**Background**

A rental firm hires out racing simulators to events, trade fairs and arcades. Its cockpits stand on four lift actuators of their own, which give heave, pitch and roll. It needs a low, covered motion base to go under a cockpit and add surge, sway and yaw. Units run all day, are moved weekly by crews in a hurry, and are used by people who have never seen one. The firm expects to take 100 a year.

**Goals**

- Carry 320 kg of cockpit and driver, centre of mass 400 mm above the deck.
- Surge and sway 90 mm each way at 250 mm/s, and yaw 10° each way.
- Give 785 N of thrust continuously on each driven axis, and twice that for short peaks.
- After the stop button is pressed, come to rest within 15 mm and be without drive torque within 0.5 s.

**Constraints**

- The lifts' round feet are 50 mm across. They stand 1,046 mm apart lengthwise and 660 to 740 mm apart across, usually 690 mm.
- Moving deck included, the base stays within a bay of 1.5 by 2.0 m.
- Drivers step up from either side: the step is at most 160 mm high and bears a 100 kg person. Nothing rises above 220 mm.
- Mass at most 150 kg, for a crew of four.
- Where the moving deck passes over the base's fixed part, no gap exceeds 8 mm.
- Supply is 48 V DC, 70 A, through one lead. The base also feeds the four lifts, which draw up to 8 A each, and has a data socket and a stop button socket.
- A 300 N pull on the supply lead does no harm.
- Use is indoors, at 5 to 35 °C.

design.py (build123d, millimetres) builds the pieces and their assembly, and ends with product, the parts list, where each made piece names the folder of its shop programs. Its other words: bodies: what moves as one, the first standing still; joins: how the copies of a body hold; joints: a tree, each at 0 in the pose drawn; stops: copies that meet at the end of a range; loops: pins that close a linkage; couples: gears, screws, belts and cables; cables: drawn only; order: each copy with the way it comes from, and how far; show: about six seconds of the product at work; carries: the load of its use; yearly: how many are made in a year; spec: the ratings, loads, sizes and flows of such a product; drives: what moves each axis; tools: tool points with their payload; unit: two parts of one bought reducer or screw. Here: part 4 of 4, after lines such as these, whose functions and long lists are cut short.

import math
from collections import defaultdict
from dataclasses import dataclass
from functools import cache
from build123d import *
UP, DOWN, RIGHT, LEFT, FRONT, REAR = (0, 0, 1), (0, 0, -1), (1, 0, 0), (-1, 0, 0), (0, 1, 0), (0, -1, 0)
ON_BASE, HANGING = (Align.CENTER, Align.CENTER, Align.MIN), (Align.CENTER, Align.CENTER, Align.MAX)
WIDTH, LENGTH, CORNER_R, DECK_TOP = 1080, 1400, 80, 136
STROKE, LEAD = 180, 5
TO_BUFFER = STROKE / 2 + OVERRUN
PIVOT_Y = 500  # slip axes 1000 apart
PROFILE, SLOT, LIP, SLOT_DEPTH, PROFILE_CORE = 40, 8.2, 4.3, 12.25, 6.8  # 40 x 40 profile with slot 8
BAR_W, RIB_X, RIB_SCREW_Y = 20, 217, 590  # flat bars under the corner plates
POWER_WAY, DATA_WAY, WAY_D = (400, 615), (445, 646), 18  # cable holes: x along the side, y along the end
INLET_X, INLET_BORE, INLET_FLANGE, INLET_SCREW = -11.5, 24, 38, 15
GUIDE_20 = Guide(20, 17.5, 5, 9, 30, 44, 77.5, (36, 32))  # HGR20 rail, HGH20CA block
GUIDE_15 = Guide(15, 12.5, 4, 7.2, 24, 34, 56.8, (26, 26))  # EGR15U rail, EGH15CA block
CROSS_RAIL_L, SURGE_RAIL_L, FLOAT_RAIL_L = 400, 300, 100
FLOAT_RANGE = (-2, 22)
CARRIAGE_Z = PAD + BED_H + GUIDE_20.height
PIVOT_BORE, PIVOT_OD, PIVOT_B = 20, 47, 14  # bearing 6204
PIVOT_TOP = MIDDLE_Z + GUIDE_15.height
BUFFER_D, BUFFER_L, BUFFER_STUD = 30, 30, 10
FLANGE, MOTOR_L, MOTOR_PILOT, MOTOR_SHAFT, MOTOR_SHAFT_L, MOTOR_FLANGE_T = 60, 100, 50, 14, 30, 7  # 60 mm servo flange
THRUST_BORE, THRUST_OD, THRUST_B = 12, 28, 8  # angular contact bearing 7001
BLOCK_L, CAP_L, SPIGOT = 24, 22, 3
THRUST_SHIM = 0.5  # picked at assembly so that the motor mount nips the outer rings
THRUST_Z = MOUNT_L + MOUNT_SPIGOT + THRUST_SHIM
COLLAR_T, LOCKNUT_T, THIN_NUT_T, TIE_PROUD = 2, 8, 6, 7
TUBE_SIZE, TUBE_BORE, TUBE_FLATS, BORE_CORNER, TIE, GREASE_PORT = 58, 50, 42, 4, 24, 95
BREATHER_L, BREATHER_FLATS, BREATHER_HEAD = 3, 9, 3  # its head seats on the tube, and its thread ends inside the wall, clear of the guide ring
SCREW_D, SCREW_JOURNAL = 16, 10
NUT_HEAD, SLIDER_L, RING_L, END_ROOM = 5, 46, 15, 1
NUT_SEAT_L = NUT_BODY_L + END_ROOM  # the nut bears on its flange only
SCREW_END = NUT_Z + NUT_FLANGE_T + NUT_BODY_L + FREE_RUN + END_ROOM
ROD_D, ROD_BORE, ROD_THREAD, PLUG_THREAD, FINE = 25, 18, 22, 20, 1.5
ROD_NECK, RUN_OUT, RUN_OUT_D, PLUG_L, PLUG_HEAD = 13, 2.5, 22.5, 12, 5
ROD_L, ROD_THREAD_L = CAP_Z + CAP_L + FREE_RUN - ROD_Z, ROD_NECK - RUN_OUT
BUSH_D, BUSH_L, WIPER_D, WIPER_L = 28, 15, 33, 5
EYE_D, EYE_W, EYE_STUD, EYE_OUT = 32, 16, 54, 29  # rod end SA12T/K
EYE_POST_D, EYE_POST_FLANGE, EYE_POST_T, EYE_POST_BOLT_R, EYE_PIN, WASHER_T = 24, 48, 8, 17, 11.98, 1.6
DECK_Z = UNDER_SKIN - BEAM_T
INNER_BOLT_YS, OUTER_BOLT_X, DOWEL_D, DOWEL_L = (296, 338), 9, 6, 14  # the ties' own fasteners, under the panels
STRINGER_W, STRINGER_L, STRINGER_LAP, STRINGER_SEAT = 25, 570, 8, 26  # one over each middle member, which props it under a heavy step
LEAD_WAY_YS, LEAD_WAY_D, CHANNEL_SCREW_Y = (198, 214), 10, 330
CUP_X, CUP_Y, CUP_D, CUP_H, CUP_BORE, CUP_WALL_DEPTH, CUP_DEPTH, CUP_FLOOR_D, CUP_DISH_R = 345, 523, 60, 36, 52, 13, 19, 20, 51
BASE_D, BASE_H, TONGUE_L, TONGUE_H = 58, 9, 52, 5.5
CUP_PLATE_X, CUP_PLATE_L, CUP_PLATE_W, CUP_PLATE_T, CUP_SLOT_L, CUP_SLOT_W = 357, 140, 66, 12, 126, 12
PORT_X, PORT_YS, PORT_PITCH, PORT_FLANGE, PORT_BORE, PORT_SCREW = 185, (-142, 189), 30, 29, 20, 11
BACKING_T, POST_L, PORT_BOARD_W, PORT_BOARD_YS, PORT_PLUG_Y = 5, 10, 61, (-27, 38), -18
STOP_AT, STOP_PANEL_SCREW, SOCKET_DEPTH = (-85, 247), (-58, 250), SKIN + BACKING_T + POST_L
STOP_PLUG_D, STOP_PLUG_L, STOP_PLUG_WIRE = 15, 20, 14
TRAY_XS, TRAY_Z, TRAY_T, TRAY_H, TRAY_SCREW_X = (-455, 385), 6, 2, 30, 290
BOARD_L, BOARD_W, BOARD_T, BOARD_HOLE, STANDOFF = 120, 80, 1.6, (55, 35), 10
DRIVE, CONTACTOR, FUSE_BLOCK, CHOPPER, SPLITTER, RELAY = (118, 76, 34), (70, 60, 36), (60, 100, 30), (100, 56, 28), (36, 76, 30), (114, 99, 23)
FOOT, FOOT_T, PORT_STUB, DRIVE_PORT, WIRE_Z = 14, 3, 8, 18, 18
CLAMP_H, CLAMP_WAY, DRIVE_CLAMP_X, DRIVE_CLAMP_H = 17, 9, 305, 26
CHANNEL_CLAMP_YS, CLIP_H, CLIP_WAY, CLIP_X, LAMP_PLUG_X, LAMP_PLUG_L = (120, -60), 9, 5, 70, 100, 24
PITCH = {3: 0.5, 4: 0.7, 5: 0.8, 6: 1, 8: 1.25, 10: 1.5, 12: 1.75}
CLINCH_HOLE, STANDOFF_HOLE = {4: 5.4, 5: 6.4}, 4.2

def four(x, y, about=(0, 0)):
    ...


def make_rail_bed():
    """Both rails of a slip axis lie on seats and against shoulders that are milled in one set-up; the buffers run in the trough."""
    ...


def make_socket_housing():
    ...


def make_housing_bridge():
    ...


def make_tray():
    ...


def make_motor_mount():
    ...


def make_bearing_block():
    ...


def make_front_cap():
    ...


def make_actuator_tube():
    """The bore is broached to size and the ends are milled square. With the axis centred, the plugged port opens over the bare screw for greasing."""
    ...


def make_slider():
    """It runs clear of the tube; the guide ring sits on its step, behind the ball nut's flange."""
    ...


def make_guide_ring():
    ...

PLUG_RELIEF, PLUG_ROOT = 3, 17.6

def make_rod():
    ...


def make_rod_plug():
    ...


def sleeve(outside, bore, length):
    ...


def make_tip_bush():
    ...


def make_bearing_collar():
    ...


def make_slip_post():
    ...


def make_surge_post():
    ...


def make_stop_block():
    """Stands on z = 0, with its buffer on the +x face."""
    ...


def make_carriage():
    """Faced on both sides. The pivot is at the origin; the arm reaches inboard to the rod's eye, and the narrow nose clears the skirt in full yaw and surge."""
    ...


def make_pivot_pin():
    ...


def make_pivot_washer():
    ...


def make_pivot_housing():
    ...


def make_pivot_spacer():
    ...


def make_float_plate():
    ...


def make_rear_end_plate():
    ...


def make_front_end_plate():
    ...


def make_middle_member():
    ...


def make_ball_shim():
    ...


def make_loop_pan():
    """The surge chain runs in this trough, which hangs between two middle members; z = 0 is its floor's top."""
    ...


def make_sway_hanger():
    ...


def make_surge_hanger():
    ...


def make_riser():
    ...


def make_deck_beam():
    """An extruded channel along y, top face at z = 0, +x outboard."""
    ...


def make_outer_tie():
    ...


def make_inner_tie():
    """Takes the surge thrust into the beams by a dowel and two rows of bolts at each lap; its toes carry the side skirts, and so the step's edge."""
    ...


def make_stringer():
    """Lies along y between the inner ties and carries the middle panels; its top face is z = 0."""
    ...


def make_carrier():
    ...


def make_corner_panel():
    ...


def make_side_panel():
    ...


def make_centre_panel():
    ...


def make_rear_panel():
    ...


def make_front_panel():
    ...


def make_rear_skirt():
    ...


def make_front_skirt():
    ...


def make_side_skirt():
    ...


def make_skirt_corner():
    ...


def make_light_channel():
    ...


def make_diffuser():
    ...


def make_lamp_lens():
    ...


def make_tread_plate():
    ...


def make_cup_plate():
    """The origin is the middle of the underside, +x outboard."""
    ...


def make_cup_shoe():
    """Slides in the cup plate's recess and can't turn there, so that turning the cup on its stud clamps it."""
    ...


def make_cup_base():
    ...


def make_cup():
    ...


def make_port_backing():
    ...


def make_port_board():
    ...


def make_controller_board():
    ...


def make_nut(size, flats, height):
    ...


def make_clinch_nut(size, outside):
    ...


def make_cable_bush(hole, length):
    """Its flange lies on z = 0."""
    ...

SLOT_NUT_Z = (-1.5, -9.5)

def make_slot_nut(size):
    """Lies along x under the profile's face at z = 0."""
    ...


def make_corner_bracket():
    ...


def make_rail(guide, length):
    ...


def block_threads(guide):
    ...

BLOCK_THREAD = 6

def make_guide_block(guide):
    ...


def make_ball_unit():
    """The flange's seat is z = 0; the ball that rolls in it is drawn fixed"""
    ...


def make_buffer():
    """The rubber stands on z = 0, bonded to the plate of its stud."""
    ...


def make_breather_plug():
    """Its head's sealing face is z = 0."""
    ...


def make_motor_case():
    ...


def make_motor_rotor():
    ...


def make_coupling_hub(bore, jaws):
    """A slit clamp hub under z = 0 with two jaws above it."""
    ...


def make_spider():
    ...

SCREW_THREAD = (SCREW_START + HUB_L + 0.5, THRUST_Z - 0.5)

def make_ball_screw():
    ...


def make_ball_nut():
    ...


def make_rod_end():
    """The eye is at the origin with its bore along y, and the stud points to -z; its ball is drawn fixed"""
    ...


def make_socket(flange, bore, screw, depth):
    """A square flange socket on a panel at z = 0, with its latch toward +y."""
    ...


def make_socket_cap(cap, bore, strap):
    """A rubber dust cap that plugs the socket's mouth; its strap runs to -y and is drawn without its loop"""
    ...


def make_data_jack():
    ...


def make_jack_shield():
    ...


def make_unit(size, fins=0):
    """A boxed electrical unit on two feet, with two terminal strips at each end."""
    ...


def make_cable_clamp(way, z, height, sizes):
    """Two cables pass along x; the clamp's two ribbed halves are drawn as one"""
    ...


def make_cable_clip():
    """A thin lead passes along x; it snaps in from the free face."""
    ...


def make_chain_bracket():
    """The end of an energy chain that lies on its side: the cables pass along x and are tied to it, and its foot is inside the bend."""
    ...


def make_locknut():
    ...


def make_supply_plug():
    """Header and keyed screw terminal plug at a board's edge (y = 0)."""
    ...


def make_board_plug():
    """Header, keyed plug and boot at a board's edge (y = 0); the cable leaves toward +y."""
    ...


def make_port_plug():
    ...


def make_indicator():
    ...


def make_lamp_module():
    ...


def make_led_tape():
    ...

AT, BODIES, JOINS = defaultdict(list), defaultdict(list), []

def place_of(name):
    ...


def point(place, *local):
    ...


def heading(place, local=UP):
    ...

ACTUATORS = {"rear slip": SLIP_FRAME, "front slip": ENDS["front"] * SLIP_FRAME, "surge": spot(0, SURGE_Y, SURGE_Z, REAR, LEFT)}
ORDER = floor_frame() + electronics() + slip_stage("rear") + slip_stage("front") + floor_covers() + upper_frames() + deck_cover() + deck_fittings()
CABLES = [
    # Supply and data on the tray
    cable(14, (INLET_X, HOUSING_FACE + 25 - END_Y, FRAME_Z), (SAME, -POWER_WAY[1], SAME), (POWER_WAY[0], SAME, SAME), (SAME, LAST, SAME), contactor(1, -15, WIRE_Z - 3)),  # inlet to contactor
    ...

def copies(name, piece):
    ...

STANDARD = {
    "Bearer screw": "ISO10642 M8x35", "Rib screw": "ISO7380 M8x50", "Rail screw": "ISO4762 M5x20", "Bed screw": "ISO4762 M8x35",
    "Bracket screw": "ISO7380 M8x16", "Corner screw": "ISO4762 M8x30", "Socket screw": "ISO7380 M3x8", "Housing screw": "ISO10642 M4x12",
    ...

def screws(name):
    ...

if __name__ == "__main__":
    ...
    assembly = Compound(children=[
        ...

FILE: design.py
        *copies("Rail bed", make_rail_bed()),  # Rail bed
        *copies("Socket housing", make_socket_housing()),  # Socket housing
        *copies("Housing bridge", make_housing_bridge()),  # Housing bridge
        *copies("Tray", make_tray()),  # Tray
        *copies("Motor mount", make_motor_mount()),  # Motor mount
        *copies("Bearing block", make_bearing_block()),  # Bearing block
        *copies("Front cap", make_front_cap()),  # Front cap
        *copies("Actuator tube", make_actuator_tube()),  # Actuator tube
        *copies("Slider", make_slider()),  # Slider
        *copies("Guide ring", make_guide_ring()),  # Guide ring
        *copies("Rod", make_rod()),  # Rod
        *copies("Rod plug", make_rod_plug()),  # Rod plug
        *copies("Tip bush", make_tip_bush()),  # Tip bush
        *copies("Bearing collar", make_bearing_collar()),  # Bearing collar
        *copies("Stop block", make_stop_block()),  # Stop block
        *copies("Slip post", make_slip_post()),  # Slip post
        *copies("Surge post", make_surge_post()),  # Surge post
        *copies("Loop pan", make_loop_pan()),  # Loop pan
        *copies("Sway hanger", make_sway_hanger()),  # Sway hanger
        *copies("Surge hanger", make_surge_hanger()),  # Surge hanger
        *copies("Cup shoe", make_cup_shoe()),  # Cup shoe
        *copies("Carriage", make_carriage()),  # Carriage
        *copies("Pivot pin", make_pivot_pin()),  # Pivot pin
        *copies("Pivot washer", make_pivot_washer()),  # Pivot washer
        *copies("Pivot housing", make_pivot_housing()),  # Pivot housing
        *copies("Pivot spacer", make_pivot_spacer()),  # Pivot spacer
        *copies("Float plate", make_float_plate()),  # Float plate
        *copies("Rear end plate", make_rear_end_plate()),  # Rear end plate
        *copies("Front end plate", make_front_end_plate()),  # Front end plate
        *copies("Middle member", make_middle_member()),  # Middle member
        *copies("Ball shim", make_ball_shim()),  # Ball shim
        *copies("Riser", make_riser()),  # Riser
        *copies("Deck beam", make_deck_beam()),  # Deck beam
        *copies("Outer tie", make_outer_tie()),  # Outer tie
        *copies("Inner tie", make_inner_tie()),  # Inner tie
        *copies("Stringer", make_stringer()),  # Stringer
        *copies("Carrier", make_carrier()),  # Carrier
        *copies("Corner panel", make_corner_panel()),  # Corner panel
        *copies("Side panel", make_side_panel()),  # Side panel
        *copies("Centre panel", make_centre_panel()),  # Centre panel
        *copies("Rear panel", make_rear_panel()),  # Rear panel
        *copies("Front panel", make_front_panel()),  # Front panel
        *copies("Rear skirt", make_rear_skirt()),  # Rear skirt
        *copies("Front skirt", make_front_skirt()),  # Front skirt
        *copies("Side skirt", make_side_skirt()),  # Side skirt
        *copies("Skirt corner", make_skirt_corner()),  # Skirt corner
        *copies("Light channel", make_light_channel()),  # Light channel
        *copies("Diffuser", make_diffuser()),  # Diffuser
        *copies("Lamp lens", make_lamp_lens()),  # Lamp lens
        *copies("Tread plate", make_tread_plate()),  # Tread plate
        *copies("Cup plate", make_cup_plate()),  # Cup plate
        *copies("Cup base", make_cup_base()),  # Cup base
        *copies("Cup", make_cup()),  # Cup
        *copies("Port backing", make_port_backing()),  # Port backing
        *copies("Port board", make_port_board()),  # Port board
        *copies("Controller board", make_controller_board()),  # Controller board
        *copies("Bearing locknut", make_locknut()),  # Bearing locknut
        *copies("Bearing shim", sleeve(THRUST_OD - 0.1, 20.1, THRUST_SHIM)),  # Bearing shim
        *copies("Tray foot", Cylinder(10, TRAY_Z, align=HANGING)),  # Tray foot
        *copies("Cable clip", make_cable_clip()),  # Cable clip
        *copies("Thin nut", make_nut(12, 18, THIN_NUT_T)),  # Thin nut
        *copies("Lap nut", make_nut(6, 10, 7)),  # Lap nut
        *copies("Dowel", Cylinder(DOWEL_D / 2, DOWEL_L, align=ON_BASE)),  # Dowel
        *copies("Post washer", sleeve(12, 6.4, WASHER_T)),  # Post washer
        *copies("Tie nut", make_nut(5, 8, 6.2)),  # Tie nut
        *copies("Socket nut", make_nut(3, 5.5, 2.4)),  # Socket nut
        *copies("Clinch nut M4", make_clinch_nut(4, 7.9)),  # Clinch nut M4
        *copies("Clinch nut M5", make_clinch_nut(5, 8.7)),  # Clinch nut M5
        *copies("Standoff", sleeve(STANDOFF_HOLE, 3, STANDOFF)),  # Standoff
        *copies("Pivot inner ring", sleeve(28.6, PIVOT_BORE, PIVOT_B)),  # Pivot inner ring
        *copies("Pivot outer ring", sleeve(PIVOT_OD, 28.7, PIVOT_B)),  # Pivot outer ring
        *copies("Port post", make_nut(3, 5.5, POST_L)),  # Port post
        *copies("Eye washer", sleeve(18, 6.4, WASHER_T)),  # Eye washer
        *copies("Slot nut M5", make_slot_nut(5)),  # Slot nut M5
        *copies("Slot nut M6", make_slot_nut(6)),  # Slot nut M6
        *copies("Slot nut M8", make_slot_nut(8)),  # Slot nut M8
        *copies("Corner bracket", make_corner_bracket()),  # Corner bracket
        *copies("Cross rail", make_rail(GUIDE_20, CROSS_RAIL_L)),  # Cross rail
        *copies("Surge rail", make_rail(GUIDE_20, SURGE_RAIL_L)),  # Surge rail
        *copies("Float rail", make_rail(GUIDE_15, FLOAT_RAIL_L)),  # Float rail
        *copies("Guide block", make_guide_block(GUIDE_20)),  # Guide block
        *copies("Float block", make_guide_block(GUIDE_15)),  # Float block
        *copies("Ball unit", make_ball_unit()),  # Ball unit
        *copies("Buffer", make_buffer()),  # Buffer
        *copies("Breather plug", make_breather_plug()),  # Breather plug
        *copies("Motor", make_motor_case()),  # Motor
        *copies("Motor rotor", make_motor_rotor()),  # Motor rotor

        *copies("Motor hub", make_coupling_hub(MOTOR_SHAFT, (45, 225))),  # Motor hub
        *copies("Screw hub", make_coupling_hub(SCREW_JOURNAL, (45, 225))),  # Screw hub
        *copies("Coupling spider", make_spider()),  # Coupling spider
        *copies("Ball screw", make_ball_screw()),  # Ball screw
        *copies("Ball nut", make_ball_nut()),  # Ball nut
        *copies("Thrust inner ring", sleeve(17.6, THRUST_BORE, THRUST_B)),  # Thrust inner ring
        *copies("Thrust outer ring", sleeve(THRUST_OD, 17.7, THRUST_B)),  # Thrust outer ring
        *copies("Rod bush", sleeve(BUSH_D + 0.06, ROD_D, BUSH_L)),  # Rod bush
        *copies("Rod wiper", sleeve(WIPER_D + 0.08, ROD_D - 0.03, WIPER_L)),  # Rod wiper
        *copies("Rod end", make_rod_end()),  # Rod end
        *copies("Power inlet", make_socket(INLET_FLANGE, INLET_BORE, INLET_SCREW, 25)),  # Power inlet
        *copies("Inlet cap", make_socket_cap(33, INLET_BORE, 23)),  # Inlet cap
        *copies("Data jack", make_data_jack()),  # Data jack
        *copies("Jack shield", make_jack_shield()),  # Jack shield
        *copies("Lift power socket", make_socket(PORT_FLANGE, PORT_BORE, PORT_SCREW, SOCKET_DEPTH)),  # Lift power socket
        *copies("Lift signal socket", make_socket(PORT_FLANGE, PORT_BORE, PORT_SCREW, SOCKET_DEPTH)),  # Lift signal socket
        *copies("Stop socket", make_socket(PORT_FLANGE, PORT_BORE, PORT_SCREW, SOCKET_DEPTH)),  # Stop socket
        *copies("Socket cap", make_socket_cap(26, PORT_BORE, 18)),  # Socket cap
        *copies("Green lamp", make_indicator()),  # Green lamp
        *copies("Red lamp", make_indicator()),  # Red lamp
        *copies("Port plug", make_port_plug()),  # Port plug
        *copies("Board plug", make_board_plug()),  # Board plug
        *copies("Stop plug", Cylinder(STOP_PLUG_D / 2, STOP_PLUG_L, align=HANGING)),  # Stop plug
        *copies("Lamp plug", Box(LAMP_PLUG_L, 2 * CLIP_WAY, 2 * CLIP_WAY, align=ON_BASE)),  # Lamp plug
        *copies("Servo drive", make_unit(DRIVE, 9)),  # Servo drive
        *copies("Contactor", make_unit(CONTACTOR)),  # Contactor
        *copies("Safety relay", make_unit(RELAY)),  # Safety relay
        *copies("Fuse block", make_unit(FUSE_BLOCK, 6)),  # Fuse block
        *copies("Brake chopper", make_unit(CHOPPER, 7)),  # Brake chopper
        *copies("Lift splitter", make_unit(SPLITTER)),  # Lift splitter
        *copies("Chain bracket", make_chain_bracket()),  # Chain bracket
        *copies("Cable clamp", make_cable_clamp(CLAMP_WAY, CLAMP_H / 2, CLAMP_H, (8, 8))),  # Cable clamp
        *copies("Drive clamp", make_cable_clamp(DRIVE_PORT, WIRE_Z, DRIVE_CLAMP_H, (8, 6))),  # Drive clamp
        *copies("Bar bush", make_cable_bush(WAY_D, BAR_W)),  # Bar bush
        *copies("Member bush", make_cable_bush(WAY_D, PROFILE)),  # Member bush
        *copies("Lead bush", make_cable_bush(LEAD_WAY_D, STRINGER_W)),  # Lead bush
        *copies("Supply plug", make_supply_plug()),  # Supply plug
        *copies("Lamp module", make_lamp_module()),  # Lamp module
        *copies("LED tape", make_led_tape()),  # LED tape
        *screws("Bearer screw"),  # Bearer screw
        *screws("Rib screw"),  # Rib screw
        *screws("Rail screw"),  # Rail screw
        *screws("Bed screw"),  # Bed screw
        *screws("Bracket screw"),  # Bracket screw
        *screws("Corner screw"),  # Corner screw
        *screws("Socket screw"),  # Socket screw
        *screws("Housing screw"),  # Housing screw
        *screws("Plate screw"),  # Plate screw
        *screws("Wear plate screw"),  # Wear plate screw
        *screws("Tray screw"),  # Tray screw
        *screws("Unit screw"),  # Unit screw
        *screws("Clamp screw"),  # Clamp screw
        *screws("Long clamp screw"),  # Long clamp screw
        *screws("Hanger screw"),  # Hanger screw
        *screws("Pan screw"),  # Pan screw
        *screws("Board screw"),  # Board screw
        *screws("Ball unit screw"),  # Ball unit screw
        *screws("Ball nut screw"),  # Ball nut screw
        *screws("Tip screw"),  # Tip screw
        *screws("Mount screw"),  # Mount screw
        *screws("Motor screw"),  # Motor screw
        *screws("Tie rod"),  # Tie rod
        *screws("Frame screw"),  # Frame screw
        *screws("Pin screw"),  # Pin screw
        *screws("Carriage screw"),  # Carriage screw
        *screws("Slip post screw"),  # Slip post screw
        *screws("Post screw"),  # Post screw
        *screws("Eye screw"),  # Eye screw
        *screws("Rear pivot screw"),  # Rear pivot screw
        *screws("Front pivot screw"),  # Front pivot screw
        *screws("Float rail screw"),  # Float rail screw
        *screws("Float screw"),  # Float screw
        *screws("Pivot top screw"),  # Pivot top screw
        *screws("Riser screw"),  # Riser screw
        *screws("Carrier screw"),  # Carrier screw
        *screws("Stop screw"),  # Stop screw
        *screws("Tie bolt"),  # Tie bolt
        *screws("Tie screw"),  # Tie screw
        *screws("Channel screw"),  # Channel screw
        *screws("Panel screw"),  # Panel screw
        *screws("Lamp screw"),  # Lamp screw
        *screws("Port screw"),  # Port screw
        *screws("Lap screw"),  # Lap screw
        *screws("Tread screw"),  # Tread screw
        *screws("Cup stud"),  # Cup stud
        *screws("Cup set screw"),  # Cup set screw
        *screws("Cup plate screw"),  # Cup plate screw
    ])


# ======================================================================== Product
def thread(d, start, end, male=False, pitch=None):
    return {"male": male, "d": d, "pitch": pitch or PITCH[d], "from": list(start), "to": list(end)}


def made(name, material, finish, *threads):
    return {"folder": name.lower().replace(" ", "_"), "material": material, "finish": finish, **({"threads": list(threads)} if threads else {})}


def unit(name, finish, material, grams, *threads):
    return {"bought": name, "finish": finish, "material": material, "grams": grams, **({"threads": list(threads)} if threads else {})}


ALLOY, SHEET, EXTRUDED, STAINLESS = "aluminium 6061-T6", "aluminium 5052-H32", "aluminium 6063-T6", "stainless steel 303"
BLACK, RED, CLEAR_ALLOY, POWDER = "#141518 anodised aluminium", "#8e1222 anodised aluminium", "aluminium", "#191a1e matt paint"
SERVO = "servo motor 48 V 400 W, 60 mm flange, 1.27 N m at 3000 rpm, with 17-bit multi-turn absolute encoder, battery-less"
COUPLING = "jaw coupling D30 L35, clamp hubs 14 and 10 mm"
BALL_SCREW = "ball screw SFU1605 with nut, ends machined"
THRUST_BEARING = "angular contact ball bearing 7001 2RS, 12 x 28 x 8"
JACK = "panel RJ45 data socket, shielded"

PIECES = {
    "Side profile": made("Side profile", EXTRUDED, BLACK),
    "Front profile": made("Front profile", EXTRUDED, BLACK),
    "Rear profile": made("Rear profile", EXTRUDED, BLACK),
    "Cross member": made("Cross member", EXTRUDED, BLACK),
    "Corner block": made("Corner block", ALLOY, RED),
    "Corner plate": made("Corner plate", ALLOY, RED),
    "Wear plate": made("Wear plate", "tool steel O1", "blackened steel"),
    "Side cover": made("Side cover", "ABS", "black plastic"),
    "Front cover": made("Front cover", "ABS", "black plastic"),
    "Rear cover": made("Rear cover", "ABS", "black plastic"),
    "Corner pad": made("Corner pad", "rubber NR", "black rubber"),
    "Floor pad": made("Floor pad", "rubber NR", "black rubber"),
    "Rib": made("Rib", ALLOY, BLACK),
    "Bearer": made("Bearer", EXTRUDED, BLACK),
    "Rail bed": made("Rail bed", ALLOY, BLACK),
    "Socket housing": made("Socket housing", ALLOY, RED),
    "Housing bridge": made("Housing bridge", ALLOY, RED),
    "Tray": made("Tray", SHEET, CLEAR_ALLOY),
    "Motor mount": made("Motor mount", ALLOY, RED),
    "Bearing block": made("Bearing block", ALLOY, RED, *[thread(5, (*p, BLOCK_L), (*p, BLOCK_L - 14)) for p in four(TIE, TIE)]),
    "Front cap": made("Front cap", ALLOY, RED),
    "Actuator tube": made("Actuator tube", EXTRUDED, BLACK),
    "Slider": made("Slider", ALLOY, CLEAR_ALLOY, thread(ROD_THREAD, (0, 0, NUT_SEAT_L), (0, 0, SLIDER_L - RUN_OUT), False, FINE)),
    "Guide ring": made("Guide ring", "acetal (POM)", "white plastic"),
    "Rod": made("Rod", "steel C45", "chrome", thread(ROD_THREAD, (0, 0, 0), (0, 0, ROD_THREAD_L), True, FINE), thread(PLUG_THREAD, (0, 0, ROD_L), (0, 0, ROD_L - PLUG_L), False, FINE)),
    "Rod plug": made("Rod plug", STAINLESS, "stainless steel", thread(PLUG_THREAD, (0, 0, -PLUG_L), (0, 0, -PLUG_RELIEF), True, FINE)),
    "Tip bush": made("Tip bush", "acetal (POM)", "white plastic"),
    "Bearing collar": made("Bearing collar", STAINLESS, "stainless steel"),
    "Stop block": made("Stop block", ALLOY, CLEAR_ALLOY),
    "Slip post": made("Slip post", "alloy steel 42CrMo4", "blackened steel"),
    "Surge post": made("Surge post", "alloy steel 42CrMo4", "blackened steel"),
    "Loop pan": made("Loop pan", SHEET, CLEAR_ALLOY),
    "Sway hanger": made("Sway hanger", ALLOY, CLEAR_ALLOY),
    "Surge hanger": made("Surge hanger", ALLOY, CLEAR_ALLOY),
    "Cup shoe": made("Cup shoe", "mild steel S235", "zinc steel"),
    "Carriage": made("Carriage", ALLOY, CLEAR_ALLOY),
    "Pivot pin": made("Pivot pin", "alloy steel 42CrMo4", "blackened steel"),
    "Pivot washer": made("Pivot washer", STAINLESS, "stainless steel"),
    "Pivot housing": made("Pivot housing", ALLOY, CLEAR_ALLOY),
    "Pivot spacer": made("Pivot spacer", ALLOY, CLEAR_ALLOY),
    "Float plate": made("Float plate", ALLOY, CLEAR_ALLOY),
    "Rear end plate": made("Rear end plate", ALLOY, CLEAR_ALLOY),
    "Front end plate": made("Front end plate", ALLOY, CLEAR_ALLOY),
    "Middle member": made("Middle member", EXTRUDED, BLACK),
    "Ball shim": made("Ball shim", "galvanised steel DX51D", "zinc steel"),
    "Riser": made("Riser", ALLOY, CLEAR_ALLOY),
    "Deck beam": made("Deck beam", ALLOY, BLACK),
    "Outer tie": made("Outer tie", ALLOY, BLACK),
    "Inner tie": made("Inner tie", ALLOY, BLACK),
    "Stringer": made("Stringer", ALLOY, BLACK),
    "Carrier": made("Carrier", SHEET, CLEAR_ALLOY),
    "Corner panel": made("Corner panel", SHEET, POWDER),
    "Side panel": made("Side panel", SHEET, POWDER),
    "Centre panel": made("Centre panel", SHEET, POWDER),
    "Rear panel": made("Rear panel", SHEET, POWDER),
    "Front panel": made("Front panel", SHEET, POWDER),
    "Rear skirt": made("Rear skirt", SHEET, POWDER),
    "Front skirt": made("Front skirt", SHEET, POWDER),
    "Side skirt": made("Side skirt", SHEET, POWDER),
    "Skirt corner": made("Skirt corner", SHEET, POWDER),
    "Light channel": made("Light channel", EXTRUDED, RED),
    "Diffuser": made("Diffuser", "acrylic", "#f2e8ea plastic"),
    "Lamp lens": made("Lamp lens", "acrylic", "#9fb0c0 plastic"),
    "Tread plate": made("Tread plate", SHEET, POWDER),
    "Cup plate": made("Cup plate", ALLOY, BLACK),
    "Cup base": made("Cup base", ALLOY, BLACK),
    "Cup": made("Cup", ALLOY, RED),
    "Port backing": made("Port backing", ALLOY, CLEAR_ALLOY),
    "Port board": made("Port board", "FR4", "green plastic"),
    "Controller board": made("Controller board", "FR4", "green plastic"),
    "Bearing locknut": unit("ball screw locknut RN12, M12 x 1, with locking set screw", "steel", "steel", 14, thread(THRUST_BORE, (0, 0, 0), (0, 0, LOCKNUT_T), False, 1)),
    "Bearing shim": unit("DIN 988 shim ring 20 x 28 x 0.5", "steel", "steel", 1),
    "Tray foot": {"bought": "FOOT 20x6"},
    "Cable clip": unit("self-adhesive cable clip, 3 mm", "black plastic", "PA6", 1),
    "Thin nut": {"bought": "ISO4035 M12"},
    "Lap nut": {"bought": "ISO7040 M6"},
    "Dowel": {"bought": f"ISO2338 {DOWEL_D}x{DOWEL_L}"},
    "Post washer": {"bought": "ISO7089 M6"},
    "Tie nut": {"bought": "ISO7040 M5"},
    "Socket nut": {"bought": "ISO4032 M3"},
    "Clinch nut M4": {"bought": "CLINCH M4"},
    "Clinch nut M5": {"bought": "CLINCH M5"},
    "Standoff": {"bought": "STANDOFF M3x10"},
    "Pivot inner ring": {"bought": "BEARING 6204"},
    "Pivot outer ring": {"bought": "BEARING 6204"},
    "Port post": unit("hex spacer M3 x 10, tapped through", "brass", "brass", 2, thread(3, (0, 0, 0), (0, 0, POST_L))),
    "Eye washer": unit("DIN 9021 M6 large washer", "stainless steel", "stainless steel", 3),
    "Slot nut M5": unit("slot nut M5 for slot 8, with spring ball", "zinc steel", "steel", 9, thread(5, (0, 0, SLOT_NUT_Z[0]), (0, 0, SLOT_NUT_Z[1]))),
    "Slot nut M6": unit("slot nut M6 for slot 8, with spring ball", "zinc steel", "steel", 9, thread(6, (0, 0, SLOT_NUT_Z[0]), (0, 0, SLOT_NUT_Z[1]))),
    "Slot nut M8": unit("slot nut M8 for slot 8, with spring ball", "zinc steel", "steel", 9, thread(8, (0, 0, SLOT_NUT_Z[0]), (0, 0, SLOT_NUT_Z[1]))),
    "Corner bracket": unit("die-cast corner bracket 40 x 40", "aluminium", "aluminium", 45),
    "Cross rail": unit("linear guide rail HGR20 x 400", "steel", "steel", 885),
    "Surge rail": unit("linear guide rail HGR20 x 300", "steel", "steel", 665),
    "Float rail": unit("linear guide rail EGR15U x 100", "steel", "steel", 125),
    "Guide block": unit("linear guide ball block HGH20CA", "steel", "steel", 300, *[thread(5, p, (*p[:2], p[2] - BLOCK_THREAD)) for p in block_threads(GUIDE_20)]),
    "Float block": unit("linear guide ball block EGH15CA", "steel", "steel", 150, *[thread(4, p, (*p[:2], p[2] - BLOCK_THREAD)) for p in block_threads(GUIDE_15)]),
    "Ball unit": unit("flanged ball transfer unit, 30 mm ball, 45 mm body, 350 kg", "zinc steel", "steel", 420),
    "Buffer": unit("stop buffer 30 x 30, polyurethane 90 Shore A, M8 stud", "#d9a520 rubber", "TPU", 35, thread(8, (0, 0, -BUFFER_STUD), (0, 0, 0), True)),
    "Breather plug": unit("sintered flat breather plug M6 x 3, hexagon 9, with sealing ring", "bronze", "bronze", 2, thread(6, (0, 0, -BREATHER_L), (0, 0, 0), True)),
    "Motor": unit(SERVO, "black paint", "aluminium", 950),
    "Motor rotor": unit(SERVO, "steel", "steel", 400),
    "Motor hub": unit(COUPLING, "aluminium", "aluminium", 22),
    "Screw hub": unit(COUPLING, "aluminium", "aluminium", 24),
    "Coupling spider": unit(COUPLING, "#c0281e plastic", "TPU", 5),
    "Ball screw": unit(BALL_SCREW, "steel", "steel", 425, thread(12, (0, 0, SCREW_THREAD[0]), (0, 0, SCREW_THREAD[1]), True, 1), thread(5, (0, 0, SCREW_END), (0, 0, SCREW_END - 11))),
    "Ball nut": unit(BALL_SCREW, "steel", "steel", 190),
    "Thrust inner ring": unit(THRUST_BEARING, "steel", "steel", 8),
    "Thrust outer ring": unit(THRUST_BEARING, "steel", "steel", 14),
    "Rod bush": unit("wrapped plain bearing bush 25 x 28 x 15, PTFE lined", "bronze", "bronze", 14),
    "Rod wiper": unit("rod wiper 25 x 33 x 5, metal cased", "#1f6fb0 plastic", "TPU", 4),
    "Rod end": unit("spherical rod end SA12T/K, M12", "zinc steel", "steel", 85, thread(12, (0, 0, -EYE_STUD), (0, 0, -EYE_D / 2 - 2), True)),
    "Power inlet": unit("round flange power inlet socket, size 24, two 3.6 mm contacts, 48 V 70 A", "chrome", "zinc", 55),
    "Inlet cap": unit("rubber dust cap, size 24", "black rubber", "rubber", 7),
    "Data jack": unit(JACK, "black plastic", "PVC", 12),
    "Jack shield": unit(JACK, "nickel", "brass", 3),
    "Lift power socket": unit("round flange socket, size 20, 4 pins, 48 V 20 A", "chrome", "zinc", 25),
    "Lift signal socket": unit("round flange socket, size 20, 12 pins", "chrome", "zinc", 25),
    "Stop socket": unit("round flange socket, size 20, 4 pins, for the stop button", "chrome", "zinc", 25),
    "Socket cap": unit("rubber dust cap, size 20", "black rubber", "rubber", 4),
    "Green lamp": unit("LED 3 mm green on a spacer, 2 V 10 mA", "#2fbf3a plastic", "PC", 0.4),
    "Red lamp": unit("LED 3 mm red on a spacer, 2 V 10 mA", "#d8202a plastic", "PC", 0.4),
    "Port plug": unit("terminal block header with keyed side entry plug, 4 poles, 5.08 mm, 12 A", "#2e8b57 plastic", "PA6", 6),
    "Board plug": unit("JST XH side entry header with keyed plug, 6 poles, 3 A", "white plastic", "PA6", 5),
    "Stop plug": unit("round header with keyed angled plug, 4 poles, 3 A", "black plastic", "PA6", 5),
    "Lamp plug": unit("keyed wire-to-wire plug and socket, 2 poles, 3 A, on a self-adhesive mount", "white plastic", "PA6", 3),
    "Servo drive": unit("DC servo drive 48 V, 10 A rated, 30 A peak, CAN, with quick stop and safe torque off inputs and short-circuit braking", "#2b2f36 paint", "aluminium", 400),
    "Contactor": unit("DC contactor 48 V 100 A with precharge resistor and mirror contact, coil 48 V with suppressor", "black plastic", "PA6", 300),
    "Safety relay": unit("safety relay 48 V, two channels with cross-fault detection, instant and delayed contacts, monitored reset", "#e0b818 plastic", "PA6", 200),
    "Fuse block": unit("blade fuse block 58 V 100 A, with return bar: four 15 A fuses and one of 40 A", "black plastic", "PA6", 170),
    "Brake chopper": unit("brake chopper with resistor, 56 V 50 W", "aluminium", "aluminium", 260),
    "Lift splitter": unit("distribution block 48 V 40 A, four ways, each with a self-resetting 10 A circuit breaker", "#8a8d90 plastic", "PA6", 120),
    "Chain bracket": unit("energy chain 15 x 25, R48, openable: an end bracket with its half of the links", "black plastic", "PA6", 80),
    "Cable clamp": unit("twin cable clamp for 6 to 8 mm, 18 apart", "black plastic", "PP", 9),
    "Drive clamp": unit("twin cable clamp, 8 and 6 mm, 36 apart", "black plastic", "PP", 18),
    "Bar bush": unit("rubber grommet sleeve 18 x 20", "black rubber", "rubber", 1),
    "Member bush": unit("rubber grommet sleeve 18 x 40", "black rubber", "rubber", 2),
    "Lead bush": unit("rubber grommet sleeve 10 x 25", "black rubber", "rubber", 1),
    "Supply plug": unit("terminal block header with keyed plug, 2 poles, 5.08 mm, 12 A", "#2e8b57 plastic", "PA6", 5),
    "Lamp module": unit("round LED lamp module 12 V 2 W", "aluminium", "aluminium", 30),
    "LED tape": unit("LED tape, red, 8 mm, 12 V 6 W", "#ff5a50 plastic", "PET", 18),
    **{name: {"bought": size, "finish": "stainless steel"} for name, size in STANDARD.items()},
}

FORCE, SPEED, PAYLOAD, TRAVEL = 785, 250, 320, STROKE / 2
SENSE = {"rear slip": -1, "front slip": 1, "surge": 1}  # which way the screw turns for a move along the axis


def stop(buffer):
    """A buffer, the rib or block that it strikes, and the end of the axis at which it does."""
    at = place_of(buffer)
    way, struck = heading(at), point(at, 0, 0, BUFFER_L + TO_BUFFER)
    joint = "surge" if way[1] else "front slip" if struck[1] > 0 else "rear slip"
    anvils = [f"{name}-{k}" for name in ("Rib", "Stop block") for k in range(1, len(AT[name]) + 1)]
    return {"joint": joint, "at": TO_BUFFER * sum(way), "between": [buffer, min(anvils, key=lambda name: math.dist(point(place_of(name), 0, 0, 0), struck))]}


product = {
    "name": "Motion base for a racing simulator",
    "yearly": 100,
    "pieces": PIECES,
    "bodies": {"floor": BODIES["floor"], **BODIES},
    # Every thread without a lock nut is set with medium threadlocker, but for the cups' own; the joins leave that out
    "joins": JOINS,
    "joints": [
        {"name": "rear slip", "type": "slide", "on": "floor", "moves": "rear carriage", "at": [0, -PIVOT_Y, CARRIAGE_Z], "axis": RIGHT, "range": [-TO_BUFFER, TO_BUFFER]},
        {"name": "front slip", "type": "slide", "on": "floor", "moves": "front carriage", "at": [0, PIVOT_Y, CARRIAGE_Z], "axis": RIGHT, "range": [-TO_BUFFER, TO_BUFFER]},
        {"name": "yaw", "type": "hinge", "on": "rear carriage", "moves": "middle frame", "at": [0, -PIVOT_Y, PIVOT_TOP - PIVOT_B / 2], "axis": UP, "range": [-10.6, 10.6]},
        {"name": "float", "type": "slide", "on": "middle frame", "moves": "float", "at": [0, PIVOT_Y, PIVOT_TOP], "axis": FRONT, "range": list(FLOAT_RANGE)},
        {"name": "surge", "type": "slide", "on": "middle frame", "moves": "deck", "at": [0, 0, DECK_Z], "axis": FRONT, "range": [-TO_BUFFER, TO_BUFFER]},
        *[{"name": axis + " screw", "type": "hinge", "on": "middle frame" if axis == "surge" else "floor", "moves": axis + " screw", "at": point(frame, 0, 0, THRUST_Z + THRUST_B), "axis": heading(frame)}
          for axis, frame in ACTUATORS.items()],
    ],
    # The drives end each stroke 3 mm before its buffer.
    "stops": [stop(f"Buffer-{k}") for k in range(1, len(AT["Buffer"]) + 1)],
    "loops": [{"between": ["float", "front carriage"], "at": [0, PIVOT_Y, PIVOT_TOP - PIVOT_B / 2], "axis": UP}],
    "couples": [{"follows": axis + " screw", "drive": axis, "ratio": SENSE[axis] * 360 / LEAD, "between": [f"Ball screw-{k}", f"Ball nut-{k}"], "unit": True} for k, axis in enumerate(ACTUATORS, 1)],
    # 1.27 N m on a lead of 5 gives 1430 N at 90%; the drives are set to 785 N, and to twice that for short peaks.
    "drives": [{"joint": axis, "by": [f"Motor-{k}", f"Motor rotor-{k}"], "rated": FORCE, "peak": 2 * FORCE, "speed": SPEED, "brake": False} for k, axis in enumerate(ACTUATORS, 1)],
    "tools": [{"on": f"Cup-{k}", "at": point(at, 0, 0, CUP_H - CUP_DEPTH), "payload_kg": PAYLOAD / 4} for k, at in enumerate(AT["Cup"], 1)],
    "carries": [{"on": [f"Cup-{k}" for k in range(1, 5)], "newtons": round(9.81 * PAYLOAD)}],
    "cables": CABLES,
    "order": ORDER,
    "show": [
        {"move": {"surge": TRAVEL}, "seconds": 0.55},
        {"move": {"surge": -TRAVEL}, "seconds": 1.1},
        {"move": {"surge": 0, "rear slip": TRAVEL, "front slip": TRAVEL}, "seconds": 0.55},
        {"move": {"rear slip": -TRAVEL, "front slip": -TRAVEL}, "seconds": 1.1},
        {"move": {"rear slip": TRAVEL, "surge": -TRAVEL}, "seconds": 1.1},
        {"move": {"rear slip": -TRAVEL, "front slip": TRAVEL, "surge": TRAVEL}, "seconds": 1.1},
        {"move": {"rear slip": 0, "front slip": 0, "surge": 0}, "seconds": 0.55},
    ],
    "spec": {"size": [WIDTH, None, DECK_TOP + CUP_PLATE_T + BASE_H + CUP_H], "grams": 134000, "volts": 48, "watts": 3360},
}
